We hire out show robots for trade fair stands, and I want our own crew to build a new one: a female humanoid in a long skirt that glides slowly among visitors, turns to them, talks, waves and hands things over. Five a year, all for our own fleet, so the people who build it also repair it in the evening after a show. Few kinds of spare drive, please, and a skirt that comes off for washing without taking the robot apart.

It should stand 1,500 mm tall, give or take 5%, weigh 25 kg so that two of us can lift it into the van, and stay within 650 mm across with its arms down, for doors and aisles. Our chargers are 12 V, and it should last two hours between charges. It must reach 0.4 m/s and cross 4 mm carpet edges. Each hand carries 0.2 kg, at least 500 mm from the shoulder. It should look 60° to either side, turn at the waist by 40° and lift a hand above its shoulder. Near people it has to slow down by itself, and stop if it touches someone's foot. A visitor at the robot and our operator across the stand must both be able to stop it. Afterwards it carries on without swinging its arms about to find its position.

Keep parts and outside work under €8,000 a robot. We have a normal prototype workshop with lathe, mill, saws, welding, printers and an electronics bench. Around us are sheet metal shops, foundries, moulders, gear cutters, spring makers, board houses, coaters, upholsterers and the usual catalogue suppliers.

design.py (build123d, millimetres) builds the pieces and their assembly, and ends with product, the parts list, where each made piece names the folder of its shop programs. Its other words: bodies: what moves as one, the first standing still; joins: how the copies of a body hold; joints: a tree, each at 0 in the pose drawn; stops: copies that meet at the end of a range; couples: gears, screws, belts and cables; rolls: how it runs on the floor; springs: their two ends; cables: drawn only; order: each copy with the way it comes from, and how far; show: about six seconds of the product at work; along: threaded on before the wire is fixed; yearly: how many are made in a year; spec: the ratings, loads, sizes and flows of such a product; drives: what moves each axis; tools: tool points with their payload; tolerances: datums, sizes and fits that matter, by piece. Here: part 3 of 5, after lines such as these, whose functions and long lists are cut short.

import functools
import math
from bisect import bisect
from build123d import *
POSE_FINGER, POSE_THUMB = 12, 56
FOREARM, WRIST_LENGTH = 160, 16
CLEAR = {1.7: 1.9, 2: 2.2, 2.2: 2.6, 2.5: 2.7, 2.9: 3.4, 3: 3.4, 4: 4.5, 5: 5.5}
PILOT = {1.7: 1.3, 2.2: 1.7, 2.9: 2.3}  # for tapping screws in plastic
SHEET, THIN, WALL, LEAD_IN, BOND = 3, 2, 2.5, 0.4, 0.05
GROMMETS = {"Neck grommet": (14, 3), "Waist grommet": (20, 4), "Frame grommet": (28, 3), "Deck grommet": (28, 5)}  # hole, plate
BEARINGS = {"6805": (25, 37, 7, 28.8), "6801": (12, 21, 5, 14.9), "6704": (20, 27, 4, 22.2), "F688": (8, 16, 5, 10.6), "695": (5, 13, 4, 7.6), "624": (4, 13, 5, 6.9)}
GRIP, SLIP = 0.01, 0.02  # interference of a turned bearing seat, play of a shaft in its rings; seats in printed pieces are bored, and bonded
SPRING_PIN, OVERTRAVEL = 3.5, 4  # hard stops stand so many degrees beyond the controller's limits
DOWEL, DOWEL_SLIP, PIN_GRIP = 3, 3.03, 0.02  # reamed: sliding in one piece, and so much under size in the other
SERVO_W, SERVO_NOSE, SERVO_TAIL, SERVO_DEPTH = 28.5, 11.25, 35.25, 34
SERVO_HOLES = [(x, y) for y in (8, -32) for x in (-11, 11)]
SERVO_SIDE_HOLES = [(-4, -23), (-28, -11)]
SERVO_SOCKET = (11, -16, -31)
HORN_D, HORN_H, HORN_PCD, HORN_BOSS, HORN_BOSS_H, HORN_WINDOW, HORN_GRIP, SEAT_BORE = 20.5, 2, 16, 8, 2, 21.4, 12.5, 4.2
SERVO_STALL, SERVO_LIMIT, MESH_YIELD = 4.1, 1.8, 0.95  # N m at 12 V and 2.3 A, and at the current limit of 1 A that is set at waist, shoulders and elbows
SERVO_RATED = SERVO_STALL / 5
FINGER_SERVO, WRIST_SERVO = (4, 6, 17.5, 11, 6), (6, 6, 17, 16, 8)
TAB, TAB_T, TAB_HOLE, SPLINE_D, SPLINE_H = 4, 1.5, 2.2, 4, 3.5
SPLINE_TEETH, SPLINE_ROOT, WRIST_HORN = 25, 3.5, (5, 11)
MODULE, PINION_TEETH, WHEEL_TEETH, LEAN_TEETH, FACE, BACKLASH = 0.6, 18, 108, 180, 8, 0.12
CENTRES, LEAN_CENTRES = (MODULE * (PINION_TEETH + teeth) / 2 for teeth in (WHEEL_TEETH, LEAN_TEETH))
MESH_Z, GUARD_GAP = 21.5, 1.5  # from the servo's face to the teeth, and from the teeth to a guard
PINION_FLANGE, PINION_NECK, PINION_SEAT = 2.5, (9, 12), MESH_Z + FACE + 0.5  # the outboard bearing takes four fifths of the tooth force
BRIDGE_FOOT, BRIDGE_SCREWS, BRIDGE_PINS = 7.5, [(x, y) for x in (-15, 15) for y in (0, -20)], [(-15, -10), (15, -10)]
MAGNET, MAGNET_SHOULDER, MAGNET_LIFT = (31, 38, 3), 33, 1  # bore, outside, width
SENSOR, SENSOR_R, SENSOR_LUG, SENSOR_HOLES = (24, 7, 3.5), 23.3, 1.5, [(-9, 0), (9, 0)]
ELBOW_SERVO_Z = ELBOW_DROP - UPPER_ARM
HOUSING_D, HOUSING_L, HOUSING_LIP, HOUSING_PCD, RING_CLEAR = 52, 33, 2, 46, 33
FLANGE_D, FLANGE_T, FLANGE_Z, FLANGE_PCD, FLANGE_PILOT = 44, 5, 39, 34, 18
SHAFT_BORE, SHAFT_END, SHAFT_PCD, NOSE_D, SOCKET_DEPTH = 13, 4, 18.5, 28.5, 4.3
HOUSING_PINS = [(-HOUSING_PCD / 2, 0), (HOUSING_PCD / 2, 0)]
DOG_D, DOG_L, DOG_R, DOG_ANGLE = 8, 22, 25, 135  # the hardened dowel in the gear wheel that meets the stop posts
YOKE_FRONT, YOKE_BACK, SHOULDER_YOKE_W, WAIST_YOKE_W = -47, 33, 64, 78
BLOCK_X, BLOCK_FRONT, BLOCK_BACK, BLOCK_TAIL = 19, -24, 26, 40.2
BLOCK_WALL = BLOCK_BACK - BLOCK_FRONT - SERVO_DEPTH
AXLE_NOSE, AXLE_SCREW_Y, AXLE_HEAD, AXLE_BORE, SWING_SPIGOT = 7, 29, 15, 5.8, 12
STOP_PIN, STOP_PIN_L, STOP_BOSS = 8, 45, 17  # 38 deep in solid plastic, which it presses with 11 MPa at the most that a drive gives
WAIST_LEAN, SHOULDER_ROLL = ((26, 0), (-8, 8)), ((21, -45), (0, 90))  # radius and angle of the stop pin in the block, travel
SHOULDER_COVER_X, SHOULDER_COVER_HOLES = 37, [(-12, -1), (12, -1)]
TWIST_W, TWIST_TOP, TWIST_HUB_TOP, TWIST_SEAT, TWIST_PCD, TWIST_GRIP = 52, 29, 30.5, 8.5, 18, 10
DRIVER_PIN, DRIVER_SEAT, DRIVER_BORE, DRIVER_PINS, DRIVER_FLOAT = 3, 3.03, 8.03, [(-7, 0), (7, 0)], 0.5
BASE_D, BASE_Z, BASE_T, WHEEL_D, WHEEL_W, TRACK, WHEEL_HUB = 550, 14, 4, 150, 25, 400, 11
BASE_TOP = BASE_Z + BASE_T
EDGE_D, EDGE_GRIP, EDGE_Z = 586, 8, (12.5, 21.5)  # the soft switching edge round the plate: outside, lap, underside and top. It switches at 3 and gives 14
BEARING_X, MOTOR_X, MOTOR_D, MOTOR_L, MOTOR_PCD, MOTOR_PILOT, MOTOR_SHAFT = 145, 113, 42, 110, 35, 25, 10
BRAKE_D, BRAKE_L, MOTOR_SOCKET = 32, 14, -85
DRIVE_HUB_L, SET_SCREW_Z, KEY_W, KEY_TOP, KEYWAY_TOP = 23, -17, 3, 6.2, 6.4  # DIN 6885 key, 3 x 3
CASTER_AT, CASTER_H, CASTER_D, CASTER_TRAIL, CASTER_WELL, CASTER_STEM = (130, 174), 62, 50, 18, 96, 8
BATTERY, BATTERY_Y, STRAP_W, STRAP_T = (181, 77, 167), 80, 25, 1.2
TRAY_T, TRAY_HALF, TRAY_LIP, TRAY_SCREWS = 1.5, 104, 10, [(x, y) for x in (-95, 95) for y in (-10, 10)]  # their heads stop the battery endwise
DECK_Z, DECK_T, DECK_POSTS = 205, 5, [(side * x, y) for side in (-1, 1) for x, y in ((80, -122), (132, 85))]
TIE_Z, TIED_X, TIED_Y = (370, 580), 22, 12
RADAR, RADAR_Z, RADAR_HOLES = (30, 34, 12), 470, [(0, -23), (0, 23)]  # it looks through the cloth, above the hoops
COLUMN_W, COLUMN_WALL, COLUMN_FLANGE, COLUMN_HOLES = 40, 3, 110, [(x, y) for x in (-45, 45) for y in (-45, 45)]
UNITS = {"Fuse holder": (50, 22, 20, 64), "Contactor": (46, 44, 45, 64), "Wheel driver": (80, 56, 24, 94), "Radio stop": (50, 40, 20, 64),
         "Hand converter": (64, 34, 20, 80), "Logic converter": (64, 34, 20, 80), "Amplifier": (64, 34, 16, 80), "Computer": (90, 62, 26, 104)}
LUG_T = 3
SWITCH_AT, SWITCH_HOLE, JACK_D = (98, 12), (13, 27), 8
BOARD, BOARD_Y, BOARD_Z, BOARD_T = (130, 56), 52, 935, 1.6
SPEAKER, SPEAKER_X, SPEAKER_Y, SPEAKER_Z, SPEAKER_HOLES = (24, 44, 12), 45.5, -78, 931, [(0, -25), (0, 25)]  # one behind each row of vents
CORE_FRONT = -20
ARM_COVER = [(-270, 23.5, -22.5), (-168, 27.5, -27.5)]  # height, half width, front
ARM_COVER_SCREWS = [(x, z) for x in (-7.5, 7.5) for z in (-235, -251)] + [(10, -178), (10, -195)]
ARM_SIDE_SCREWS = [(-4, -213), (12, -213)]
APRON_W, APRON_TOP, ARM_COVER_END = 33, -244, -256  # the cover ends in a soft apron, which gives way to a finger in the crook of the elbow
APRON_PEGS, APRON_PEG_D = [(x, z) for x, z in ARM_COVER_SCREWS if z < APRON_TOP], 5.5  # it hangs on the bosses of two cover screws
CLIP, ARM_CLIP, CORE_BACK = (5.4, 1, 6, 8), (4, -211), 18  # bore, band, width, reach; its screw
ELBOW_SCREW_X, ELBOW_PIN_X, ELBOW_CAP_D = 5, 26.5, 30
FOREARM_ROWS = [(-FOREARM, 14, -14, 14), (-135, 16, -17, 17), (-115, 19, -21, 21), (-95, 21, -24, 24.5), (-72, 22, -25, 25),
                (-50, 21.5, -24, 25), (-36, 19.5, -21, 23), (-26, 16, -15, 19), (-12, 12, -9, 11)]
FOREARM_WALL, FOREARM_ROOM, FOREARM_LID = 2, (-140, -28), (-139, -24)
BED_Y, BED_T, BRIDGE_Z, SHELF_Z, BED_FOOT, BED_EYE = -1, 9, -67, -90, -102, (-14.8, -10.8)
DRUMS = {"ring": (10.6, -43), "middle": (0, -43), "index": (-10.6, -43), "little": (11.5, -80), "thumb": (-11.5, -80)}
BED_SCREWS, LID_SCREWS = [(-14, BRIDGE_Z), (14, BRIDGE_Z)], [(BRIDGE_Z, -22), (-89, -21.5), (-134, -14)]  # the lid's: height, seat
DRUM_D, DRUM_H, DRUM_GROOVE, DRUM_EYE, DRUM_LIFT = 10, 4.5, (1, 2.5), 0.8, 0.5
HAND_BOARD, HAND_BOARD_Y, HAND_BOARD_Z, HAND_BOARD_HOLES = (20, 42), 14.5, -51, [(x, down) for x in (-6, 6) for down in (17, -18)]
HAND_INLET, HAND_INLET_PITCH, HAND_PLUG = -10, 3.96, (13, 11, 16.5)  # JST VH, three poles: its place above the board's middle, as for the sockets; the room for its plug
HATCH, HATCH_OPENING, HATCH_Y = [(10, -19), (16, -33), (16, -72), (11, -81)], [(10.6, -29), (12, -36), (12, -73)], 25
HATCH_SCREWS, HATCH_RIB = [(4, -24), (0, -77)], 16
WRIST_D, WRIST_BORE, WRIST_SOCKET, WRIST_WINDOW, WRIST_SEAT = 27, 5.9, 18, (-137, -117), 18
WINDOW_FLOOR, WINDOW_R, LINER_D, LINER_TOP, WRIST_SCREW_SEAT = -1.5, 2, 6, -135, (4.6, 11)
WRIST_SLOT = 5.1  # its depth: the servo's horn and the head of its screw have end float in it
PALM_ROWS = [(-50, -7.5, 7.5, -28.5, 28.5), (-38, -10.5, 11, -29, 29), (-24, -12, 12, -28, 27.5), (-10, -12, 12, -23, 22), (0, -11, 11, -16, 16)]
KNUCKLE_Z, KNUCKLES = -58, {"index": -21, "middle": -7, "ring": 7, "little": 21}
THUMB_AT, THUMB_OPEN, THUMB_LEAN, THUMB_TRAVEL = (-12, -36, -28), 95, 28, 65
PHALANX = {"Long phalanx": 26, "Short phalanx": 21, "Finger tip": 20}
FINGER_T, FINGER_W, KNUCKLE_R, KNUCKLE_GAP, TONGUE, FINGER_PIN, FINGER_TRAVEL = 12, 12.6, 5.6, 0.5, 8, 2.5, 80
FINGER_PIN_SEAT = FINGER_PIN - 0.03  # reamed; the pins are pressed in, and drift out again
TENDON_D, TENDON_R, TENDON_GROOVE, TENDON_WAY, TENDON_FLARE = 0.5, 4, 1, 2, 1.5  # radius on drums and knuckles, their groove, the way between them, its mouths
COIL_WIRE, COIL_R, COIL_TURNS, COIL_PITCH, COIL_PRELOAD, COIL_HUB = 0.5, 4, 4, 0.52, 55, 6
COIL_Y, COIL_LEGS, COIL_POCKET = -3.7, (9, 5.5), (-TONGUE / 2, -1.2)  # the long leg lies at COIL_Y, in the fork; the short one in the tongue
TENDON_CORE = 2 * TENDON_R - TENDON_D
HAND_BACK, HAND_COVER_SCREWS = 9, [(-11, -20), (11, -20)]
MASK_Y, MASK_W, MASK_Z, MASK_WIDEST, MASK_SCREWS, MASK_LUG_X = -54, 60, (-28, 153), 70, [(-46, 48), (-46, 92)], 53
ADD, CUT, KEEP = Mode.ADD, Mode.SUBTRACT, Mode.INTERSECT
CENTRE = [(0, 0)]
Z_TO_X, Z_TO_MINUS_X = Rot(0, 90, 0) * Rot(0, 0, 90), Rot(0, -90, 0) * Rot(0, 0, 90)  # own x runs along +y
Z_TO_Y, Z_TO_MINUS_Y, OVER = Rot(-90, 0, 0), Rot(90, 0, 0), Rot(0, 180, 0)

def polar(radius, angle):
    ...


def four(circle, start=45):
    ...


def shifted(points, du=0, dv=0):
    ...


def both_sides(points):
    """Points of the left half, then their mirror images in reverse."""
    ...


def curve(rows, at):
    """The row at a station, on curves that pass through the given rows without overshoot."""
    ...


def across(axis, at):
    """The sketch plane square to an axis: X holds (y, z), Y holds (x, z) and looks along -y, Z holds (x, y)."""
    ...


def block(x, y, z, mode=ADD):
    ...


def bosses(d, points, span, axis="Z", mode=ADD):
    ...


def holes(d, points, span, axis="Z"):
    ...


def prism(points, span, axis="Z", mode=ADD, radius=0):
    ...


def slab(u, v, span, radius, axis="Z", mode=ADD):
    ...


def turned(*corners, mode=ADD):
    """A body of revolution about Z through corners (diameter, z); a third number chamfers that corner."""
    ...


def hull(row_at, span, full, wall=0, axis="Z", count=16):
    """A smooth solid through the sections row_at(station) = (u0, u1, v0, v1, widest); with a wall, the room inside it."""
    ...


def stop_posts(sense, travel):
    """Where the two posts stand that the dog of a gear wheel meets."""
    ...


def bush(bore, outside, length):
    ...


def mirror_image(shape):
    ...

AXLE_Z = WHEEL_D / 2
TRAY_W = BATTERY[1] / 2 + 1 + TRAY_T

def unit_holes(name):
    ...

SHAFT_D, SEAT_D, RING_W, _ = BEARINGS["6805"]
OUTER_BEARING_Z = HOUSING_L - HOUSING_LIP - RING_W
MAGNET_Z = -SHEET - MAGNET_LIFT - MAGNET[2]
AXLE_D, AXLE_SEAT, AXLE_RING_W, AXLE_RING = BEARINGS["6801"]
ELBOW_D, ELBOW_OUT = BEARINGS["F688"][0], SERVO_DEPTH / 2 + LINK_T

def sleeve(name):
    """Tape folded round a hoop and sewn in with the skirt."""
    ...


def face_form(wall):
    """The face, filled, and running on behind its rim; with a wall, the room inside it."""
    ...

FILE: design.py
def make_mask():
    with BuildPart() as part:
        add(face_form(0))
        block((-70, 70), (MASK_Y, 0), (-50, 170), CUT)
        with BuildPart(mode=CUT):
            add(face_form(WALL))
            for side in (-1, 1):
                for _, z in MASK_SCREWS:
                    block((side * (MASK_LUG_X - 6), side * 70), (MASK_Y - 4, MASK_Y + 9), (z - 4, z + 4), CUT)
        for side in (-1, 1):  # lugs
            for y, z in MASK_SCREWS:
                block((side * (MASK_LUG_X - 6), side * MASK_LUG_X), (MASK_Y, y + 4), (z - 4, z + 4))
        holes(PILOT[2.2], MASK_SCREWS, (-MASK_LUG_X, MASK_LUG_X), "X")
    return part.part


# ======== Arm covers, forearm and hand

def make_shoulder_cover():
    """The white tray on the outside of the shoulder block; z points outward."""
    y, z, depth, (out, down) = (-24, 24), (-71, 12), SHOULDER_COVER_X - BLOCK_X, polar(*SHOULDER_ROLL[0])
    with BuildPart() as part:
        slab(y, z, (0, depth), 4)
        chamfer(part.edges().group_by(Axis.Z)[-1], 1.2)
        slab((y[0] + THIN, y[1] - THIN), (z[0] + THIN, z[1] - THIN), (0, depth - THIN), 2, mode=CUT)
        bosses(9, SHOULDER_COVER_HOLES, (0, depth - 1))
        holes(6, SHOULDER_COVER_HOLES, (SHEET, depth))
        holes(CLEAR[2.9], SHOULDER_COVER_HOLES, (0, depth))
        holes(STOP_BOSS + 0.6, [(down, out - BLOCK_X)], y, "X")  # over the stop pin's boss
    return part.part

@functools.cache
def make_arm_cover_left():
    (low, *_), (high, *_) = ARM_COVER

    def sleeve(wall, past):
        with BuildPart() as form:
            for z in (low - past, high + past):
                half, front = curve(ARM_COVER, z)
                with BuildSketch(across("Z", z)):
                    with Locations((0, front + 40)):
                        RectangleRounded(2 * (half - wall), 2 * (40 - wall), 6 - wall)
            loft()
        return form.part

    with BuildPart() as part:
        add(sleeve(0, 0))
        with BuildPart(mode=CUT):
            add(sleeve(THIN, 1))
            bosses(7, ARM_COVER_SCREWS, (CORE_FRONT, -40), "Y", CUT)
            bosses(9, ARM_SIDE_SCREWS, (ELBOW_OUT, 40), "X", CUT)
        prism([(24, high + 1), (20, -241), (-15, -243), (-19, low - 1), (70, low - 1), (70, high + 1)], (17, 40), "X", CUT)
        prism([(-8, high + 1), (-12, -205), (-19, -215), (-19, low - 1), (70, low - 1), (70, high + 1)], (-40, -17), "X", CUT)
        block((-20, 20), (25, 70), (low - 1, high + 1), CUT)
        block((-40, 40), (-40, 70), (low - 1, ARM_COVER_END), CUT)
        block((-40, -19), (-40, 0), (low - 1, ELBOW_SERVO_Z + 6), CUT)  # for the elbow guard
        for z in (-177, -184, -191):  # vents
            block((20, 40), (-4, 16), (z - 1.25, z + 1.25), CUT)
        holes(CLEAR[2.2], ARM_COVER_SCREWS, (CORE_FRONT, -40), "Y")
        holes(4.6, ARM_COVER_SCREWS, (CORE_FRONT - THIN, -40), "Y")
        holes(CLEAR[3], ARM_SIDE_SCREWS, (ELBOW_OUT, 40), "X")
        holes(6.4, ARM_SIDE_SCREWS, (ELBOW_OUT + SHEET, 40), "X")
    return part.part


def make_arm_cover_right():
    return mirror_image(make_arm_cover_left())


def make_elbow_apron():
    span = (CORE_FRONT, CORE_FRONT + THIN)
    with BuildPart() as part:
        slab((-APRON_W / 2, APRON_W / 2), (ARM_COVER[0][0], APRON_TOP - 0.5), span, 3, "Y")
        holes(APRON_PEG_D + 0.1, APRON_PEGS, span, "Y")
    return part.part


def forearm_row(z):
    a, front, back = curve(FOREARM_ROWS, z)
    return -a, a, front, back, (front + back) / 2


@functools.cache
def forearm_form(wall=0):
    return hull(forearm_row, FOREARM_ROOM if wall else (-FOREARM, FOREARM_ROWS[-1][0]), 2.7, wall)


def make_forearm_frame():
    """The back half, with the hub for the elbow shaft and the seat for the two wrist bearings."""
    bore, outside, _, _ = BEARINGS["6801"]
    hub, nose = SERVO_DEPTH / 2 - 1.5, SERVO_DEPTH / 2 - 1
    cross = [(-ELBOW_SCREW_X, 0), (ELBOW_SCREW_X, 0)]
    z, seat = LID_SCREWS[-1]
    with BuildPart() as part:
        add(forearm_form())
        prism([(-11, 11), (11, 11), (11, -8), (8, -18), (-7, -18), (-11, -10)], (-hub, hub), "X", radius=4)
        bosses(BEARINGS["F688"][3], CENTRE, (-nose, nose), "X")
        prism(both_sides(HATCH), (8, HATCH_Y), "Y", radius=3)
        with BuildPart(mode=CUT):
            add(forearm_form(FOREARM_WALL))
            block((-30, 30), (HATCH_RIB, 40), (HATCH_OPENING[-1][1], 0), CUT)  # ribs beside the hatch
            bosses(7, HATCH_SCREWS[1:], (HATCH_Y - 7, 40), "Y", CUT)
            for x, level in BED_SCREWS:
                pad = (x - math.copysign(3.5, x), 2 * x)
                block(pad, (BED_Y + BED_T, 40), (level - 3.5, level + 3.5), CUT)
                block(pad, (BED_Y + BED_T, 40), (BED_FOOT, BED_FOOT + 3.5), CUT)
                block(pad, (BED_Y + 1, 40), (BED_FOOT - 4, BED_FOOT), CUT)  # the tendons pull the servo bed onto these ledges
        block((-30, 30), (-30, BED_Y), FOREARM_LID, CUT)
        block((-3.5, 3.5), (seat, seat + 6), (FOREARM_ROOM[0] - 1, z + 4))
        holes(PILOT[2.2], [(0, z)], (seat, seat + 6), "Y")
        holes(PILOT[2.2], BED_SCREWS, (BED_Y + BED_T, BED_Y + BED_T + 8), "Y")
        holes(ELBOW_D + 0.3, CENTRE, (-nose, nose), "X")
        holes(CLEAR[3], cross, (-12, 12), "Y")
        holes(6, cross, (-12, -9), "Y")
        holes(outside + 2 * BOND, CENTRE, (-FOREARM, WRIST_SEAT - FOREARM))
        holes(bore + 3.6, CENTRE, (-FOREARM, FOREARM_ROOM[0] + 1))
        prism(both_sides(HATCH_OPENING), (HAND_BOARD_Y - 3, 40), "Y", CUT, 1)
        holes(PILOT[2.2], both_sides(HATCH_SCREWS[:1]), (HATCH_Y - 10, HATCH_Y + 1), "Y")
        holes(PILOT[2.2], HATCH_SCREWS[1:], (HATCH_Y - 6, HATCH_Y + 1), "Y")
    return part.part


def make_forearm_lid():
    with BuildPart() as part:
        add(forearm_form())
        block((-30, 30), (-30, BED_Y), (FOREARM_LID[0] + 0.2, FOREARM_LID[1] - 0.2), KEEP)
        with BuildPart(mode=CUT):
            add(forearm_form(FOREARM_WALL))
            for z, seat in LID_SCREWS:
                bosses(6, [(0, z)], (seat, -30), "Y", CUT)
        holes(CLEAR[2.2], [(0, z) for z, _ in LID_SCREWS], (-30, 0), "Y")
        for z, seat in LID_SCREWS:
            holes(4.6, [(0, z)], (seat - 1.8, -30), "Y")
    return part.part


def make_forearm_hatch():
    """Over the hand board's sockets and fuses."""
    span, (width, height, _), z = (HATCH_Y, HATCH_Y + THIN), HAND_PLUG, HAND_BOARD_Z + HAND_INLET + 0.5
    with BuildPart() as part:
        prism(both_sides(HATCH), span, "Y", radius=3)
        chamfer(part.edges().group_by(Axis.Y)[-1], 0.6)
        slab((-width / 2, width / 2), (z - height / 2, z + height / 2), span, 1, "Y", CUT)
        holes(CLEAR[2.2], both_sides(HATCH_SCREWS[:1]) + HATCH_SCREWS[1:], span, "Y")
    return part.part


def knuckle_fork(at):
    """Turns the end of a finger or palm into the fork for the next segment, which hangs from at."""
    reach = KNUCKLE_R + KNUCKLE_GAP
    with BuildPart() as cheeks:
        bosses(2 * KNUCKLE_R, CENTRE, (-FINGER_W / 2, FINGER_W / 2), "Y")
        block((-KNUCKLE_R, KNUCKLE_R), (-FINGER_W / 2, FINGER_W / 2), (0, reach + 0.5))
        slab((-FINGER_T / 2, FINGER_T / 2), (-FINGER_W / 2, FINGER_W / 2), (-10, 10), 3, mode=KEEP)
        block((-9, 9), (-TONGUE / 2 - 0.3, TONGUE / 2 + 0.3), (-9, reach), CUT)
        holes(FINGER_PIN_SEAT, CENTRE, (-9, 9), "Y")
        with Locations(*[turn * Pos(0, 0, FINGER_W / 2) for turn in (Z_TO_Y, Z_TO_MINUS_Y)]):
            Cone(FINGER_PIN / 2 - 0.1, FINGER_PIN / 2 + 0.7, 0.8, mode=CUT)
    add(at * cheeks.part)
    with Locations(at):  # for the spring's long leg, in a left or a right hand
        holes(COIL_WIRE + 0.4, [(COIL_R - 0.2, side * COIL_Y) for side in (-1, 1)], (reach - 1, COIL_LEGS[0] + 0.5))


def tendon_way(at, foot, top):
    """Along z of at; its mouths are rounded, so that the cord meets no edge."""
    with BuildPart(mode=Mode.PRIVATE) as way:
        with BuildSketch(Plane.XZ) as half:
            with Locations((0, (foot + top) / 2)):
                Rectangle(TENDON_WAY / 2 + 0.8 * TENDON_FLARE, top - foot, align=(Align.MIN, Align.CENTER))
                with Locations((TENDON_WAY / 2, 0)):
                    RectangleRounded(4 * TENDON_FLARE, top - foot - 0.2, TENDON_FLARE, align=(Align.MIN, Align.CENTER), mode=CUT)
        revolve(half.sketch, Axis.Z)
    add(at * way.part, mode=CUT)


def finger_body(z0, z1):
    slab((-FINGER_T / 2, FINGER_T / 2), (-FINGER_W / 2, FINGER_W / 2), (z0, z1), 3)


def knuckle_tongue():
    """The tendon lies in its groove through the whole travel, the spring on a hub at its side; its heel stops the finger straight."""
    width, groove, heel = (-TONGUE / 2, TONGUE / 2), (-TENDON_GROOVE / 2, TENDON_GROOVE / 2), KNUCKLE_R + KNUCKLE_GAP - 0.2
    bosses(2 * KNUCKLE_R, CENTRE, width, "Y")
    prism([(-KNUCKLE_R, 0), (-KNUCKLE_R, -KNUCKLE_R - 1), (KNUCKLE_R, -KNUCKLE_R - 1), (KNUCKLE_R, 1), (KNUCKLE_R - 1, heel), (1, heel)], width, "Y")
    block((-9, 9), groove, (-KNUCKLE_R - KNUCKLE_GAP, 9), CUT)
    bosses(TENDON_CORE, CENTRE, groove, "Y")
    holes(2 * COIL_R + COIL_WIRE + 0.8, CENTRE, COIL_POCKET, "Y")
    block((-9, 9), COIL_POCKET, (0, 9), CUT)
    block((COIL_R - COIL_WIRE, COIL_R + COIL_WIRE / 2), COIL_POCKET, (-COIL_LEGS[1] - 0.5, 0), CUT)
    bosses(COIL_HUB, CENTRE, COIL_POCKET, "Y")
    holes(FINGER_PIN + 0.3, CENTRE, (-9, 9), "Y")


def phalanx(name):
    length, reach = PHALANX[name], KNUCKLE_R + KNUCKLE_GAP
    with BuildPart() as part:
        finger_body(-length + reach, -reach)
        knuckle_tongue()
        knuckle_fork(Pos(0, 0, -length))
        tendon_way(Location(), reach - length, -reach)
    return part.part


def make_long_phalanx():
    return phalanx("Long phalanx")


def make_short_phalanx():
    return phalanx("Short phalanx")


def make_finger_tip():
    length, reach = PHALANX["Finger tip"], KNUCKLE_R + KNUCKLE_GAP
    with BuildPart() as part:
        for z, size in ((-reach, 1), (-length * 0.55, 0.98), (-length * 0.85, 0.78), (-length, 0.35)):
            with BuildSketch(across("Z", z)):
                RectangleRounded(FINGER_T * size, FINGER_W * size, 4 * size)
        loft()
        knuckle_tongue()
        tendon_way(Location(), -reach - 4, -reach)
        holes(3, [(0, -reach - 4)], (-9, 9), "X")  # the tendon's knot
    return part.part


def coil_tips(curl):
    """Where a return spring's long and short leg end, in a joint that is bent by curl."""
    return (Rot(0, -curl, 0) * Pos(COIL_R, COIL_Y, COIL_LEGS[0])).position, Vector(COIL_R, COIL_Y + COIL_PITCH * (COIL_TURNS + curl / 360), -COIL_LEGS[1])


def return_spring(curl):
    end, half = coil_tips(curl)[1].Y, COIL_WIRE / 2 + 0.03
    with BuildPart() as part:
        bosses(2 * (COIL_R + half), CENTRE, (COIL_Y - half, end + half), "Y")
        holes(2 * (COIL_R - half), CENTRE, (COIL_Y - half, end + half), "Y")
        bosses(COIL_WIRE, [(COIL_R, end)], (-COIL_LEGS[1], 0))
        with Locations(Rot(0, -curl, 0)):
            bosses(COIL_WIRE, [(COIL_R, COIL_Y)], (0, COIL_LEGS[0]))
    return part.part


def make_finger_spring():
    return return_spring(POSE_FINGER)


def make_thumb_spring():
    return return_spring(POSE_THUMB)


THUMB = Pos(*THUMB_AT) * Rot(THUMB_LEAN, 0, 0) * Rot(0, THUMB_OPEN, 0) * Rot(0, 0, 180)
WRIST_SCREW_Z, WRIST_SOCKET_DEPTH = 5, 10


def palm_row(z):
    x0, x1, y0, y1 = curve(PALM_ROWS, z)
    return x0, x1, y0, y1, (y0 + y1) / 2


@functools.cache
def make_palm_left():
    reach, room = KNUCKLE_R + KNUCKLE_GAP, -35
    with BuildPart() as mount:
        slab((-7.5, 7.5), (-18, FINGER_W / 2), (reach + 0.1, 19), 3)
    with BuildPart() as part:
        add(hull(palm_row, (PALM_ROWS[0][0], 0), 3.5, count=9))
        turned((0, -1), (WRIST_SOCKET - 0.2, -1), (WRIST_SOCKET - 0.2, 9.5, 0.6), (0, 9.5))
        for y in KNUCKLES.values():
            slab((-FINGER_T / 2, FINGER_T / 2), (y - FINGER_W / 2, y + FINGER_W / 2), (KNUCKLE_Z + reach, PALM_ROWS[0][0] + 2), 3)
            knuckle_fork(Pos(0, y, KNUCKLE_Z))
        add(THUMB * mount.part)
        knuckle_fork(THUMB)
        block((HAND_BACK, 20), (-40, 40), (room - 4, -0.01), CUT)
        prism([(-10, -4), (10, -4), (20, -16), (23.5, room), (-23.5, room), (-20, -16)], (-6, 20), "X", CUT)  # tendon room
        bosses(6, HAND_COVER_SCREWS, (-7, HAND_BACK), "X")
        holes(PILOT[2.2], HAND_COVER_SCREWS, (0, HAND_BACK), "X")
        holes(LINER_D, CENTRE, (-5, 10))
        holes(PILOT[2.2], [(0, WRIST_SCREW_Z)], (-10, 10), "Y")
        holes(FINGER_PIN + 0.1, [(0, KNUCKLE_Z)], (KNUCKLES["index"], KNUCKLES["little"]), "Y")  # the pin is tight in the outer cheeks only
        for y in KNUCKLES.values():
            tendon_way(Pos(0, y), KNUCKLE_Z + reach, room)
        tendon_way(THUMB, reach, 10)
        with Locations(THUMB):
            block((-5.2, 5.2), (-21, 2.5), (10, 15.5), CUT)
            slab((-4.5, 4.5), (10.5, 15), (0, FINGER_W), 2, "Y", CUT)  # the dark slot at the thumb's root, through which its tendon is threaded
    return part.part


def make_palm_right():
    return mirror_image(make_palm_left())


def make_hand_cover():
    """The black plate on the back of the hand; z points outward."""
    with BuildPart() as part:
        prism(both_sides([(25.5, -38.7), (25.5, -12), (15, -0.3)]), (0, 6), radius=3)
        fillet(part.edges().group_by(Axis.Z)[-1], 2.5)
        holes(CLEAR[2.2], HAND_COVER_SCREWS, (0, 6))
        holes(4.6, HAND_COVER_SCREWS, (3, 6))
    return part.part


WRIST_SERVO_TOP, WRIST_SHAFT = SHELF_Z - WRIST_SERVO[4], BEARINGS["6801"][0] - SLIP
WRIST_TOP = WRIST_SERVO_TOP - 0.5


def make_wrist_tube():
    """From the wrist servo's horn through two bearings to the black wrist. The tendons enter by its window, and turn on the mouth of a liner."""
    bore, _, _, ring = BEARINGS["6801"]
    top, floor, end, slot = WRIST_TOP, WRIST_TOP - WRIST_SLOT, -FOREARM - WRIST_LENGTH, WRIST_HORN[0] / 2 + 0.1
    screws, shaft, (seat, level) = [(0, end + WRIST_SCREW_Z)], WRIST_SHAFT, WRIST_SCREW_SEAT
    with BuildPart() as part:
        turned((CLEAR[2], top), (shaft, top, 0.6), (shaft, -FOREARM), (ring, -FOREARM), (ring, -FOREARM - 1), (WRIST_D, -FOREARM - 1, 1), (WRIST_D, end, 1),
               (WRIST_SOCKET, end, 0.5), (WRIST_SOCKET, end + WRIST_SOCKET_DEPTH), (WRIST_BORE, end + WRIST_SOCKET_DEPTH + 2), (WRIST_BORE, floor - 2), (CLEAR[2], floor - 2))
        prism(both_sides([(slot, floor), (slot, top - LEAD_IN), (slot + LEAD_IN, top)]), (-bore, bore), "Y", CUT)
        slab((-10, WINDOW_FLOOR), WRIST_WINDOW, (-10, 10), WINDOW_R, "X", CUT)
        holes(CLEAR[2.2], screws, (-20, 20), "Y")
        for side in (-1, 1):
            holes(seat, screws, (side * level, side * 20), "Y")
    return part.part


def micro_holes(size):
    _, nose, tail, _, _ = size
    return [(0, nose + TAB_HOLE), (0, -tail - TAB_HOLE)]


def make_servo_bed():
    """Five finger servos in two rows, the wrist servo boxed in between the lower two, the hand board behind."""
    half, nose, tail, _, _ = FINGER_SERVO
    wide, wrist_nose, wrist_tail, below, _ = WRIST_SERVO
    inlet, guard = HAND_BOARD_Z + HAND_INLET, (BED_Y + FINGER_SERVO[3] + 0.4, BED_Y + FINGER_SERVO[3] + 1.4)
    plate, shelf, seats = (BED_Y, BED_Y + BED_T), (SHELF_Z, SHELF_Z + 4.5), [(x, HAND_BOARD_Z - down) for x, down in HAND_BOARD_HOLES]
    with BuildPart() as part:
        prism(both_sides([(14, -32.5), (16.6, -38), (17.8, -55), (17.8, -92), (16.5, BED_FOOT)]), plate, "Y")
        block((-wide - 1.3, wide + 1.3), (-17, wrist_tail + TAB), shelf)
        prism(both_sides([(wide + 1.3, BED_Y), (wide + 1.3, -wrist_nose - 1.2), (wide, -wrist_nose - 1.2), (wide, BED_EYE[1])]), (SHELF_Z, BRIDGE_Z))
        block((-9.5, 9.5), (-18, BED_Y), (BRIDGE_Z - 2.2, BRIDGE_Z + 2.2))
        bosses(4.6, seats, (plate[0], HAND_BOARD_Y), "Y")
        block((-7, 7), (plate[1], guard[1]), (BRIDGE_Z, inlet))
        block((-7, 7), guard, (inlet, inlet + 4))  # between the inlet's pins and the servos' cases
        holes(PILOT[1.7], seats, (HAND_BOARD_Y - 4.5, HAND_BOARD_Y), "Y")
        for z, seat in LID_SCREWS[:2]:
            bosses(4.6, [(0, z)], (seat, -15.5), "Y")
            holes(PILOT[2.2], [(0, z)], (seat, -15.5), "Y")
        block((-wide - 0.15, wide + 0.15), (-wrist_nose - 0.15, wrist_tail + 0.15), (-110, SHELF_Z + below + 0.5), CUT)
        block((-wide - 1.5, wide + 1.5), plate, (-110, SHELF_Z), CUT)
        for x, z in DRUMS.values():
            block((x - half - 0.15, x + half + 0.15), plate, (z - tail - 0.15, z + nose + 0.15), CUT)
            holes(PILOT[1.7], shifted(micro_holes(FINGER_SERVO), x, z), plate, "Y")
        holes(PILOT[1.7], [(x, -y) for x, y in micro_holes(WRIST_SERVO)], shelf)
        slab((-5.5, 5.5), BED_EYE, (SHELF_Z - 1, BRIDGE_Z + 3), 1.5, mode=CUT)  # tendon eyes
        prism(both_sides([(5, BRIDGE_Z - 2.2), (7, BRIDGE_Z + 2.2)]), BED_EYE, "Y", CUT)
        holes(CLEAR[2.2], BED_SCREWS, plate, "Y")
    return part.part


def spline_outline(play=0):
    return [polar((d + play) / 2, 180 / SPLINE_TEETH * (2 * k + odd)) for k in range(SPLINE_TEETH) for odd, d in enumerate((SPLINE_D, SPLINE_ROOT))]


def make_drum():
    """Broached to the servo's spline. The tendon comes up through the eye and is knotted there."""
    (low, high), socket = DRUM_GROOVE, SPLINE_H - DRUM_LIFT
    with BuildPart() as part:
        turned((CLEAR[2], 0), (DRUM_D, 0), (DRUM_D, low), (TENDON_CORE, low), (TENDON_CORE, high), (DRUM_D, high), (DRUM_D, DRUM_H), (CLEAR[2], DRUM_H))
        prism(spline_outline(SLIP), (0, socket), mode=CUT)
        holes(DRUM_EYE, [(0, TENDON_CORE / 2)], (0, DRUM_H))
    return part.part


def make_wrist_spacer():
    return bush(AXLE_SEAT - 2.5, AXLE_SEAT - 0.2, WRIST_SEAT - 2 * AXLE_RING_W)


def make_hand_board():
    with BuildPart() as part:
        block((-HAND_BOARD[0] / 2, HAND_BOARD[0] / 2), (-HAND_BOARD[1] / 2, HAND_BOARD[1] / 2), (0, BOARD_T))
        holes(2.1, HAND_BOARD_HOLES, (0, BOARD_T))
        holes(1.7, [(k * HAND_INLET_PITCH, -HAND_INLET) for k in (-1, 0, 1)], (0, BOARD_T))
    return part.part


# ======== Bought parts

SCREW_KINDS = {"Cap screw": "ISO4762 M", "Button screw": "ISO7380 M", "Pan screw": "ISO7045 M", "Tapping screw": "TAPPING ", "Set screw": "ISO4026 M"}
# Head diameter, head height, key
SCREW_HEADS = {"Cap screw": {2: (3.8, 2, 1.5), 3: (5.5, 3, 2.5), 4: (7, 4, 3), 5: (8.5, 5, 4)}, "Button screw": {2.5: (4.7, 1.4, 1.5), 3: (5.7, 1.65, 2), 4: (7.6, 2.2, 2.5), 5: (9.5, 2.75, 3)},
               "Pan screw": {2: (4, 1.6, 0)}, "Tapping screw": {1.7: (3.2, 1.4, 0), 2.2: (4.2, 1.8, 0), 2.9: (5.5, 2.4, 0)}, "Set screw": {4: (4, 0, 2)}}


def make_screw(kind, d, length):
    head, height, key = SCREW_HEADS[kind][d]
    tip = [(0, -length), (0.2 * d, -length), (d, 0.8 * d - length)] if kind == "Tapping screw" else [(0, -length), (d, -length, 0.12 * d)]
    crown = [(d, 0), (head, 0), (head, height, 0.1 * d)] if kind == "Cap screw" else [(d, 0), (head, 0), (head, 0.25 * height), (0.82 * head, 0.72 * height), (0.55 * head, height)]
    with BuildPart() as part:
        turned(*tip, *(crown if height else [(d, 0)]), (0, height))
        with BuildSketch(across("Z", height)):
            if key:
                RegularPolygon(key / 2, 6, major_radius=False)
            else:
                Rectangle(0.5 * head, 0.12 * head)
                Rectangle(0.12 * head, 0.5 * head)
        extrude(amount=-0.55 * (height or d), mode=CUT)
    return part.part


def make_nut(d, flats, height):
    with BuildPart() as part:
        with BuildSketch():
            RegularPolygon(flats / 2, 6, major_radius=False)
            Circle(d / 2, mode=CUT)
        extrude(amount=height)
    return part.part


def make_pin(d, length):
    with BuildPart() as part:
        turned((0, 0), (d, 0, d / 10), (d, length, d / 10), (0, length))
    return part.part


def make_inner_ring(size):
    bore, _, width, ring = BEARINGS[size]
    with BuildPart() as part:
        turned((bore, 0), (ring, 0), (ring, width), (bore, width))
    return part.part


def make_outer_ring(size):
    _, outside, width, ring = BEARINGS[size]
    rim = [(outside + 2, 0), (outside + 2, 1), (outside, 1)] if size == "F688" else [(outside, 0, 0.3)]
    with BuildPart() as part:
        turned((ring + 0.1, 0), *rim, (outside, width, 0.3), (ring + 0.1, width))
    return part.part


def make_bus_servo():
    half, (x, y, z) = SERVO_W / 2, SERVO_SOCKET
    with BuildPart() as part:
        slab((-half, half), (-SERVO_TAIL, SERVO_NOSE), (-SERVO_DEPTH, 0), 2.5)
        holes(HORN_D + 0.2, CENTRE, (-3.1, 0))
        holes(8.1, CENTRE, (-10, 0))
        holes(2.5, SERVO_HOLES, (-5, 0))
        holes(2.5, SERVO_HOLES, (-SERVO_DEPTH, 5 - SERVO_DEPTH))
        for side in (-1, 1):
            holes(2.5, SERVO_SIDE_HOLES, (side * half, side * (half - 5)), "X")
            block((side * (x - 3.5), side * half), (y - 5, y + 5), (-SERVO_DEPTH, z + 3.5), CUT)  # sockets for keyed JST EH plugs
    return part.part


def make_servo_horn():
    with BuildPart() as part:
        turned((0, -9.9), (8, -9.9), (8, -3), (HORN_D, -3), (HORN_D, HORN_H), (HORN_BOSS, HORN_H), (HORN_BOSS, HORN_H + HORN_BOSS_H, 0.2), (0, HORN_H + HORN_BOSS_H))
        holes(2, four(HORN_PCD, 0), (-3, HORN_H))
    return part.part


def make_micro_servo(size):
    half, nose, tail, below, above = size
    with BuildPart() as part:
        block((-half, half), (-tail, nose), (-below, above))
        block((-half, half), (-tail - TAB, nose + TAB), (0, TAB_T))
        holes(CLEAR[1.7], micro_holes(size), (0, TAB_T))
        holes(SPLINE_D + 0.1, CENTRE, (above - 4, above))
    return part.part


def make_micro_output(horn=None):
    """The spline, or the spline with its horn cut down to a bar; z = 0 is the top of the case."""
    with BuildPart() as part:
        bosses(SPLINE_D + 0.04, CENTRE, (-3.9, 0))
        prism(spline_outline(), (0, SPLINE_H))
        if horn:
            slab((-horn[0] / 2, horn[0] / 2), (-horn[1] / 2, horn[1] / 2), (0.5, SPLINE_H), 1)
        holes(2, CENTRE, (-2.5, SPLINE_H))
    return part.part


def make_gearmotor():
    """Gearbox, motor with encoder, and the brake on its tail."""
    tail = BRAKE_L - MOTOR_L
    with BuildPart() as part:
        turned((0, -MOTOR_L), (BRAKE_D, -MOTOR_L, 1), (BRAKE_D, tail), (36, tail, 1), (36, -42), (MOTOR_D, -42), (MOTOR_D, 0, 0.5), (MOTOR_PILOT, 0), (MOTOR_PILOT, 2),
               (MOTOR_SHAFT + 0.1, 2), (MOTOR_SHAFT + 0.1, -12), (0, -12))
        holes(4, four(MOTOR_PCD), (-8, 0))
        block((-8, 8), (12, 23), (MOTOR_SOCKET - 5, MOTOR_SOCKET + 5))  # socket for motor, encoder and brake
    return part.part


def make_gearmotor_shaft():
    with BuildPart() as part:
        turned((0, -11.9), (MOTOR_SHAFT, -11.9), (MOTOR_SHAFT, 25, 0.5), (0, 25))
        slab((0.01 - KEY_W / 2, KEY_W / 2 - 0.01), (10, 24), (KEY_TOP - KEY_W, KEY_TOP), 1.2, "Y")
    return part.part


def make_drive_wheel():
    """z = 0 is the face on the shaft's flange."""
    inner = TRACK / 2 - WHEEL_W / 2 - BEARING_X - FLANGE_Z
    outer = inner + WHEEL_W
    with BuildPart() as part:
        turned((FLANGE_PILOT, 0), (56, 0), (64, WHEEL_HUB - 4), (116, WHEEL_HUB - 4), (116, inner), (WHEEL_D, inner, 4), (WHEEL_D, outer, 4), (116, outer), (112, WHEEL_HUB), (FLANGE_PILOT, WHEEL_HUB))
        holes(CLEAR[4], four(FLANGE_PCD), (0, WHEEL_HUB))
    return part.part


def make_caster_head():
    with BuildPart() as part:
        turned((10.1, CASTER_H - 5), (30, CASTER_H - 5), (30, CASTER_H), (8, CASTER_H), (8, CASTER_H + 15, 1), (0, CASTER_H + 15), (0, CASTER_H - 1), (10.1, CASTER_H - 1))
    return part.part


def make_caster_fork():
    top, axle = CASTER_H - 5.1, (CASTER_TRAIL, CASTER_D / 2)
    with BuildPart() as part:
        prism([(-14, top), (18, top), (axle[0] + 8, axle[1] - 6), (axle[0] - 6, axle[1] - 8), (-14, top - 8)], (-13, 13), "X")
        block((-10.5, 10.5), (-30, 40), (0, top - 4), CUT)
        bosses(10, CENTRE, (top, CASTER_H - 1.1))
        bosses(8, [axle], (-13, 13), "X")
    return part.part


def make_caster_wheel():
    with BuildPart() as part:
        turned((8.1, -10.4), (16, -10.4), (16, -10), (CASTER_D, -10, 3), (CASTER_D, 10, 3), (16, 10), (16, 10.4), (8.1, 10.4))
    return part.part


BATTERY_POLES = [(-75, 27), (75, 27)]


def make_battery():
    length, width, height = BATTERY
    with BuildPart() as part:
        slab((-length / 2, length / 2), (-width / 2, width / 2), (0, height), 4)
        chamfer(part.edges().group_by(Axis.Z)[-1] + part.edges().group_by(Axis.Z)[0], 1.5)
        bosses(12, BATTERY_POLES, (height, height + 2))
    return part.part


def make_unit(name):
    """An electrical unit in its case, with a fixing lug and a row of terminals at each end."""
    length, width, height, pitch = UNITS[name]
    with BuildPart() as part:
        slab((-length / 2, length / 2), (-width / 2, width / 2), (0, height - 6), 2)
        slab((-pitch / 2 - 5, pitch / 2 + 5), (-7, 7), (0, LUG_T), 3)
        holes(CLEAR[3], unit_holes(name), (0, LUG_T))
        for side in (-1, 1):
            block((side * (length / 2 - 11), side * (length / 2 - 1)), (2 - width / 2, width / 2 - 2), (height - 6, height))
    return part.part


def make_radar():
    x, y, depth = RADAR[0] / 2, RADAR[1] / 2, RADAR[2]
    with BuildPart() as part:
        slab((-x, x), (-y, y), (0, depth), 3)
        chamfer(part.edges().group_by(Axis.Z)[-1], 1)
        slab((-5, 5), (RADAR_HOLES[0][1] - 5, RADAR_HOLES[1][1] + 5), (0, LUG_T), 3)
        holes(CLEAR[3], RADAR_HOLES, (0, LUG_T))
    return part.part


def make_ring_magnet():
    bore, outside, width = MAGNET
    with BuildPart() as part:
        turned((bore + 0.05, 0), (outside, 0), (outside, width), (bore + 0.05, width))
    return part.part


def make_joint_sensor():
    length, width, height = SENSOR
    with BuildPart() as part:
        slab((-length / 2, length / 2), (-width / 2, width / 2), (0, SENSOR_LUG), 1)
        block((-length / 4, length / 4), (-width / 2, width / 2), (0, height))
        holes(CLEAR[2], SENSOR_HOLES, (0, SENSOR_LUG))
    return part.part


def make_lead_clip():
    """z = 0 is its seat; the leads run along x."""
    bore, band, width, reach = CLIP
    with BuildPart() as part:
        block((-width / 2, width / 2), (-3.5, reach), (0, 2 * band))
        bosses(bore + 2 * band, [(reach, bore / 2 + band)], (-width / 2, width / 2), "X")
        holes(bore, [(reach, bore / 2 + band)], (-width / 2, width / 2), "X")
        holes(CLEAR[2.2], CENTRE, (0, 2 * band))
    return part.part


def make_tendon_liner():
    with BuildPart() as part:
        turned((LINER_D - 1, -FOREARM), (LINER_D, -FOREARM), (LINER_D, LINER_TOP), (LINER_D - 1, LINER_TOP, 0.3))
    return part.part


def make_grommet(name):
    hole, plate = GROMMETS[name]
    bore, rim = hole - 4, hole + 4
    with BuildPart() as part:
        turned((bore, -2, 0.6), (hole - 1, -2), (hole + 1.2, 0), (hole, 0), (hole, plate), (rim, plate), (rim, plate + 1.5, 0.6), (bore, plate + 1.5, 0.6))
    return part.part


def make_battery_strap():
    """Webbing round the tray and the battery's middle, between its poles."""
    half, top = BATTERY[1] / 2, TRAY_T + BATTERY[2]
    with BuildPart() as part:
        for out, mode in ((STRAP_T, ADD), (0, CUT)):
            prism(both_sides([(TRAY_W + out, -out), (TRAY_W + out, TRAY_LIP + 1), (half + out, top + out)]), (-STRAP_W / 2, STRAP_W / 2), "X", mode, 2 + out)
        slab((-STRAP_W / 2 - 3, STRAP_W / 2 + 3), (0, 30), (top + STRAP_T, top + 8), 2)  # the buckle
    return part.part


def make_pole_boot():
    """z = 0 is the battery's lid; the lead leaves toward +y."""
    with BuildPart() as part:
        turned((0, 0), (20, 0), (20, 12, 3), (0, 12))
        block((-4.5, 4.5), (0, 14), (0, 8.5))
        holes(11.6, CENTRE, (0, 10))  # stretched 3 % on the pole
        holes(4.2, [(0, 3.9)], (0, 14), "Y")
    return part.part


def make_safety_edge():
    inner, (low, high) = BASE_D - 2 * EDGE_GRIP, EDGE_Z
    with BuildPart() as part:
        turned((inner, low), (EDGE_D, low, 2), (EDGE_D, high, 2), (inner, high), (inner, BASE_TOP), (BASE_D, BASE_TOP), (BASE_D, BASE_Z), (inner, BASE_Z))
    return part.part


def make_cable_tie():
    half = COLUMN_W / 2
    with BuildPart() as part:
        for out, mode in ((1.2, ADD), (0, CUT)):
            side = [(half + out / 2, half + out), (TIED_X + 2 + out, TIED_Y + 2)]
            prism(both_sides(side + [(x, -y) for x, y in side[::-1]]), (-2.4, 2.4), mode=mode)
        block((-3, 3), (half, half + 5), (-4, 4))
    return part.part


def make_cable_liner():
    with BuildPart() as part:
        turned((SHAFT_BORE - 1, -MESH_Z - FACE), (SHAFT_BORE + 0.09, -MESH_Z - FACE), (SHAFT_BORE + 0.09, FLANGE_Z + 2.5), (SHAFT_BORE - 1, FLANGE_Z + 2.5))
    return part.part

def make_speaker():
    """z = 0 is its gasket."""
    x, y, depth = SPEAKER[0] / 2, SPEAKER[1] / 2, SPEAKER[2]
    with BuildPart() as part:
        slab((-x, x), (-y, y), (0, depth), 3)
        slab((-3.5, 3.5), (SPEAKER_HOLES[0][1] - 3, SPEAKER_HOLES[1][1] + 3), (0, THIN), 3)
        slab((THIN - x, x - THIN), (THIN - y, y - THIN), (0, 1.5), 8, mode=CUT)
        holes(CLEAR[2.2], SPEAKER_HOLES, (0, THIN))
    return part.part


def make_stop_button():
    with BuildPart() as part:
        turned((0, -38), (19, -38), (19, -16), (22, -16), (22, 0), (29, 0), (29, 6), (18, 7), (18, 13), (40, 14), (40, 20), (30, 25), (0, 26))
    return part.part


def make_main_switch():
    w, l = SWITCH_HOLE
    with BuildPart() as part:
        block((0.1 - w / 2, w / 2 - 0.1), (0.1 - l / 2, l / 2 - 0.1), (-18, 0))
        slab((-w / 2 - 2, w / 2 + 2), (-l / 2 - 2, l / 2 + 2), (0, 2), 2)
        prism([(-10, 2), (10, 2), (10, 7), (0, 4)], (-5, 5), "X")
        for side in (-1, 1):  # its spring catches
            block((-w, w), (side * (l / 2 - 2.2), side * (l / 2 - 1)), (-12, 0), CUT)
            prism([(side * (l / 2 - 0.1), -WALL), (side * (l / 2 + 0.5), -WALL), (side * (l / 2 - 0.1), -WALL - 5)], (-4, 4), "X")
    return part.part


def make_charging_socket():
    with BuildPart() as part:
        turned((0, -13), (6.5, -13), (6.5, -8), (JACK_D, -8), (JACK_D, 0), (10, 0), (10, 2), (5.6, 2), (5.6, -7), (2, -7), (2, 0), (0, 0))
    return part.part


# ======== Putting it together: each copy's place, its body, its joins and its step

PLACES, BODIES, JOINS, JOINTS, STOPS, SPRINGS, COUPLES, DRIVES, CABLES, TOOLS = {}, {"base": []}, [], [], [], [], [], [], [], []
HERE, UP, DOWN = Location(), (0, 0, 1), (0, 0, -1)


def rounded(vector):
    return [round(v, 4) for v in vector]


class Bench:
    """A unit that is built aside. Places are given for the left side, from root; on the right side they are mirrored."""

    def __init__(self, name, root=HERE, side=1):
        self.name, self.root, self.side, self.steps = name, root, side, []

    def aside(self, name):
        return Bench(f"{self.name} {name}", self.root, self.side)

    def place(self, at):
        (x, y, z), (a, b, c) = at.position, at.orientation
        return self.root * (at if self.side > 0 else Location((-x, y, z), (a, -b, -c)))

    def point(self, at, p=(0, 0, 0)):
        return (self.place(at) * Pos(self.side * p[0], p[1], p[2])).position

    def way(self, at, v):
        return rounded(self.point(at, v) - self.point(at))

    def copy(self, piece, at, body):
        PLACES.setdefault(piece, []).append(self.place(at))
        name = f"{piece}-{len(PLACES[piece])}"
        BODIES.setdefault(body, []).append(name)
        return name

    def step(self, names, at, come=UP, travel=60):
        moves = {"path": [self.way(at, v) for v in come]} if isinstance(come, list) else {"from": self.way(at, come), "travel": travel}
        self.steps.append({"put": list(names), **moves})

    def put(self, piece, at, body, come=UP, travel=60):
        name = self.copy(piece, at, body)
        self.step([name], at, come, travel)
        return name

    def fit(self, unit, at, come=UP, travel=100):
        self.steps.append({"group": unit.name, "steps": unit.steps})
        self.step([f"@{unit.name}"], at, come, travel)

    def screws(self, kind, size, at, points, level, body, axis="Z", way=1):
        """Screws whose heads bear at that level of an axis of at, and come from the side that way points to."""
        piece = f"{kind} {'' if kind == 'Tapping screw' else 'M'}{size[0]}x{size[1]}"
        FASTENERS[piece] = (kind, *size)
        plane = across(axis, level).location
        turn = HERE if (way > 0) != (axis == "Y") else OVER
        names = [self.copy(piece, at * plane * Pos(*p) * turn, body) for p in points]
        self.step(names, at * plane * turn, UP, size[1] + 30)
        return names

    def pins(self, size, at, points, top, body, *seats):
        """Spring pins, driven down z of at until their ends lie at top."""
        piece = f"Spring pin {size[0]}x{size[1]}"
        SPRING_PINS[piece] = size
        names = [self.copy(piece, at * Pos(*p, top - size[1]), body) for p in points]
        self.step(names, at, UP, size[1] + 10)
        JOINS.extend([name, seat, "press"] for name in names for seat in seats)
        return names

    def dowels(self, size, at, points, top, body, seat, kind="Dowel"):
        """Solid pins, pressed down z of at into their seat until their ends lie at top."""
        piece = f"{kind} {size[0]}x{size[1]}"
        DOWELS[piece] = size
        names = [self.copy(piece, at * Pos(*p, top - size[1]), body) for p in points]
        self.step(names, at, UP, size[1] + 10)
        JOINS.extend([name, seat, "press"] for name in names)
        return names

    def sensor(self, at, screw, size, body):
        self.put("Joint sensor", at, body)
        self.screws(screw, size, at, SENSOR_HOLES, SENSOR_LUG, body)

    def bearing(self, size, at, outer, inner, seat, come=UP, join="press"):
        rings = [self.copy(f"Bearing {size} {ring} ring", at, body) for ring, body in (("outer", outer), ("inner", inner))]
        self.step(rings, at, come, 40)
        JOINS.append([rings[0], seat, join])
        return rings[1]

    def hinge(self, name, on, at, axis, travel=None, pose=0):
        """The body of that name turns on another; travel counts from the straight position."""
        joint = {"name": name, "type": "hinge", "on": on, "moves": name, "at": rounded(self.point(at)), "axis": [self.side * v for v in self.way(at, axis)]}
        JOINTS.append({**joint, "range": [end - pose for end in travel]} if travel else joint)

    def servo(self, at, on, turns, phase=0, come=DOWN, travel=60):
        parts = [self.copy("Bus servo", at, on), self.copy("Servo horn", at * Rot(0, 0, phase), turns)]
        self.step(parts, at, come, travel)
        return parts

    def grommets(self, piece, at, points, plate, body):
        JOINS.extend([self.put(piece, at * Pos(*p), body, UP, 20), plate, "snap"] for p in points)

    def pinion(self, piece, grip, servo, phase, on, body):
        at = servo * Rot(0, 0, phase) * Pos(0, 0, HORN_H)
        name = self.put(piece, at, body)
        self.screws("Cap screw", (2, round(grip + 3.5)), at, four(HORN_PCD, 0), grip, body)
        self.hinge(body, on, servo, UP)
        return name

    def bridge(self, piece, pinion, servo, foot, screw, length, seat, on, turns):
        self.dowels((DOWEL, length), servo, BRIDGE_PINS, foot + BRIDGE_FOOT, on, seat)
        unit = self.aside("bridge")
        bridge = unit.put(piece, servo, on)
        ring = unit.bearing("695", servo * Pos(0, 0, PINION_SEAT), on, turns, bridge, DOWN, "glue")
        JOINS.append([ring, pinion, "glue"])  # retaining compound, or the turning ring would creep on its seat
        self.fit(unit, servo, UP, 50)
        self.screws(screw[0], (screw[1], length), servo, BRIDGE_SCREWS, foot + BRIDGE_FOOT, on)


FASTENERS = {}  # machine screws in tapped metal are set with medium thread-locker, the covers' dry
SPRING_PINS, DOWELS = {}, {}
SERVO_SCREW, GEAR_RATIO, PINION_SPEED = (2.5, 6), WHEEL_TEETH / PINION_TEETH, 240  # degrees a second under load


def drive(joint, by, speed, ratio=1, peak=SERVO_STALL):
    gain = ratio * MESH_YIELD if ratio > 1 else 1
    DRIVES.append({"joint": joint, "by": by, "rated": round(SERVO_RATED * gain, 2), "peak": round(peak * gain, 1), "speed": speed, "brake": False})


def hard_stops(joint, travel, pairs, pose=0):
    STOPS.extend({"joint": joint, "at": end + way * OVERTRAVEL - pose, "between": pair} for end, way, pair in zip(travel, (-1, 1), pairs))


def shaft_unit(bench, at, on, turns):
    """Housing, two bearings and the hollow shaft, on the plate that is already on the bench."""
    unit = bench.aside("bearings")
    housing = unit.put("Bearing housing", at, on)
    unit.dowels((DOWEL, 8), at * OVER, HOUSING_PINS, SHEET, on, housing)
    rings = [unit.bearing("6805", at * Pos(0, 0, OUTER_BEARING_Z), on, turns, housing, DOWN)]
    unit.put("Bearing spacer", at * Pos(0, 0, RING_W), on, DOWN)
    shaft = unit.put("Joint shaft", at, turns)
    unit.put("Shaft spacer", at * Pos(0, 0, RING_W), turns, DOWN)
    rings.append(unit.bearing("6805", at, on, turns, housing, DOWN))
    JOINS.extend([ring, shaft, "glue"] for ring in rings)  # they slide on, with retaining compound; only the outer rings are pressed
    bench.fit(unit, at)
    bench.screws("Button screw", (3, 8), at, four(HOUSING_PCD), -SHEET, on, way=-1)
    return shaft


def shaft_servo(at):
    return at * Pos(0, -CENTRES, 0) * OVER


def geared_shaft(bench, at, plate, on, joint, axis):
    """The waist's yaw or a shoulder's pitch. The bridge is tried on its dowels to line the servo up, and lifted again for the wheel."""
    (sense, travel), servo, turns = axis, shaft_servo(at), f"{joint} pinion"
    posts = []
    for point in stop_posts(*axis):
        posts.append(bench.put("Stop post", at * Pos(*point, -SHEET) * OVER, on))
        bench.screws("Button screw", (5, 12), at, [point], 0, on)
    shaft = shaft_unit(bench, at, on, joint)
    motor = bench.servo(servo, on, turns)
    bench.screws("Button screw", SERVO_SCREW, servo, SERVO_HOLES, SHEET, on)
    bench.hinge(joint, on, at, (0, 0, sense), travel)
    pinion = bench.pinion("Pinion", PINION_FLANGE, servo, 0, on, turns)
    bench.sensor(at * Pos(0, -SENSOR_R, -SHEET) * OVER, "Pan screw", (2, 4), on)
    unit = bench.aside("wheel")
    wheel = unit.put("Gear wheel", at, joint)
    dog, = unit.dowels((DOG_D, DOG_L), at, [polar(DOG_R, DOG_ANGLE)], DOG_L - MESH_Z - FACE, joint, wheel, "Hardened dowel")
    JOINS.append([unit.put("Ring magnet", at * Pos(0, 0, MAGNET_Z), joint), wheel, "glue"])
    bench.fit(unit, at, DOWN)
    bench.screws("Cap screw", (3, 35), at, four(SHAFT_PCD), -MESH_Z - FACE, joint, way=-1)
    liner = bench.put("Cable liner", at, joint, UP, 80)
    JOINS.extend([liner, bore, "press"] for bore in (shaft, wheel))
    bench.bridge("Tall bridge", pinion, servo, SHEET, ("Button screw", 3), 10, plate, on, turns)
    hard_stops(joint, travel, [[dog, name] for name in posts])
    COUPLES.append({"follows": turns, "drive": joint, "ratio": sense * GEAR_RATIO, "between": [pinion, wheel]})
    drive(joint, motor, PINION_SPEED / GEAR_RATIO, GEAR_RATIO, SERVO_LIMIT)


def swing_face(fixed):
    return fixed * Pos(0, BLOCK_FRONT, 0) * Z_TO_MINUS_Y


def swing_unit(bench, piece, wheel, teeth, fixed, angle, on, joint, sense, travel):
    """A shoulder's roll or the waist's lean: block, bearings, servo and pinion. angle turns the block about Y."""
    ratio, at, turns = teeth / PINION_TEETH, fixed * Rot(0, angle, 0), f"{joint} pinion"
    servo, phase = at * Pos(0, BLOCK_FRONT + BLOCK_WALL, -MODULE * (teeth + PINION_TEETH) / 2) * Z_TO_MINUS_Y, -angle * ratio
    seat, front = bench.put(piece, at, joint), at * Pos(0, BLOCK_FRONT + AXLE_RING_W, 0)
    bench.bearing("6801", front * Z_TO_MINUS_Y, joint, on, seat, UP, "glue")
    bench.put("Axle spacer", front * Z_TO_Y, on)
    bench.bearing("6801", at * Pos(0, BLOCK_BACK - AXLE_RING_W, 0) * Z_TO_Y, joint, on, seat, UP, "glue")
    motor = bench.servo(servo, joint, turns, phase)
    bench.hinge(joint, on, fixed, (0, sense, 0), travel, sense * angle)
    pinion = bench.pinion("Pinion", PINION_FLANGE, servo, phase, joint, turns)
    bench.bridge("Short bridge", pinion, servo, BLOCK_WALL, ("Tapping screw", 2.9), 16, seat, joint, turns)
    bench.screws("Button screw", (2.5, BLOCK_WALL + 4), servo, SERVO_HOLES, BLOCK_WALL, joint)
    COUPLES.append({"follows": turns, "drive": joint, "ratio": -sense * ratio, "between": [pinion, wheel]})
    drive(joint, motor, PINION_SPEED / ratio, ratio, SERVO_LIMIT)
    return seat


def hang(bench, seat, yoke, fixed, angle, on, joint, sense, axis):
    """Axle and stop pin of a block that has been set between its yoke's legs, with 4 to spare."""
    bench.put("Swing axle", fixed * Z_TO_Y, on, UP, 80)
    bench.screws("Cap screw", (5, 70), fixed, CENTRE, AXLE_SCREW_Y, on, "Y")
    pin, = bench.dowels((STOP_PIN, STOP_PIN_L), fixed * Rot(0, angle, 0) * Z_TO_Y, [polar(axis[0][0], -axis[0][1])], YOKE_BACK, joint, seat, "Pull dowel")
    hard_stops(joint, axis[1], [[pin, yoke]] * 2, sense * angle)


def twist_unit(bench, at, on, joint, pose=0):
    """Servo, driver, housing, bearings and hub, on the plate that is already on the bench; on carries the servo and joint the hub."""
    turned_by = at * Rot(0, 0, pose)
    motor = bench.servo(at, on, joint, pose + 45)
    bench.screws("Button screw", SERVO_SCREW, at, SERVO_HOLES, SHEET, on)
    unit = bench.aside("driver")
    driver = unit.put("Twist driver", turned_by * Pos(0, 0, HORN_H), joint)
    JOINS.extend([unit.put("Driver pin", turned_by * Pos(*p, HORN_H), joint), driver, "press"] for p in DRIVER_PINS)
    bench.fit(unit, at)
    bench.screws("Cap screw", (2, 6), turned_by, four(HORN_PCD), HORN_H + SHEET, joint)
    unit = bench.aside("bearings")
    housing = unit.put("Twist housing", at, on)
    rings = [unit.bearing("6805", at * Pos(0, 0, TWIST_SEAT), on, joint, housing, DOWN, "glue")]
    hub = unit.put("Twist hub", turned_by, joint, DOWN)
    unit.put("Twist spacer", at * Pos(0, 0, TWIST_SEAT + RING_W), joint)
    rings.append(unit.bearing("6805", at * Pos(0, 0, TWIST_TOP - RING_W), on, joint, housing, UP, "glue"))
    JOINS.extend([ring, hub, "glue"] for ring in rings)
    bench.fit(unit, at)
    bench.put("Twist ring", at * Pos(0, 0, TWIST_TOP), joint)
    return motor


def electrical_unit(bench, name, at, body):
    bench.put(name, at, body)
    bench.screws("Button screw", (3, 6), at, unit_holes(name), LUG_T, body)


WHEELS = []
MOTOR_AT, WHEEL_AT = Pos(MOTOR_X, 0, AXLE_Z) * Z_TO_X, Pos(BEARING_X, 0, AXLE_Z) * Z_TO_X
BATTERY_AT, DECK_TOP = Pos(0, BATTERY_Y, BASE_TOP + TRAY_T), DECK_Z + DECK_T
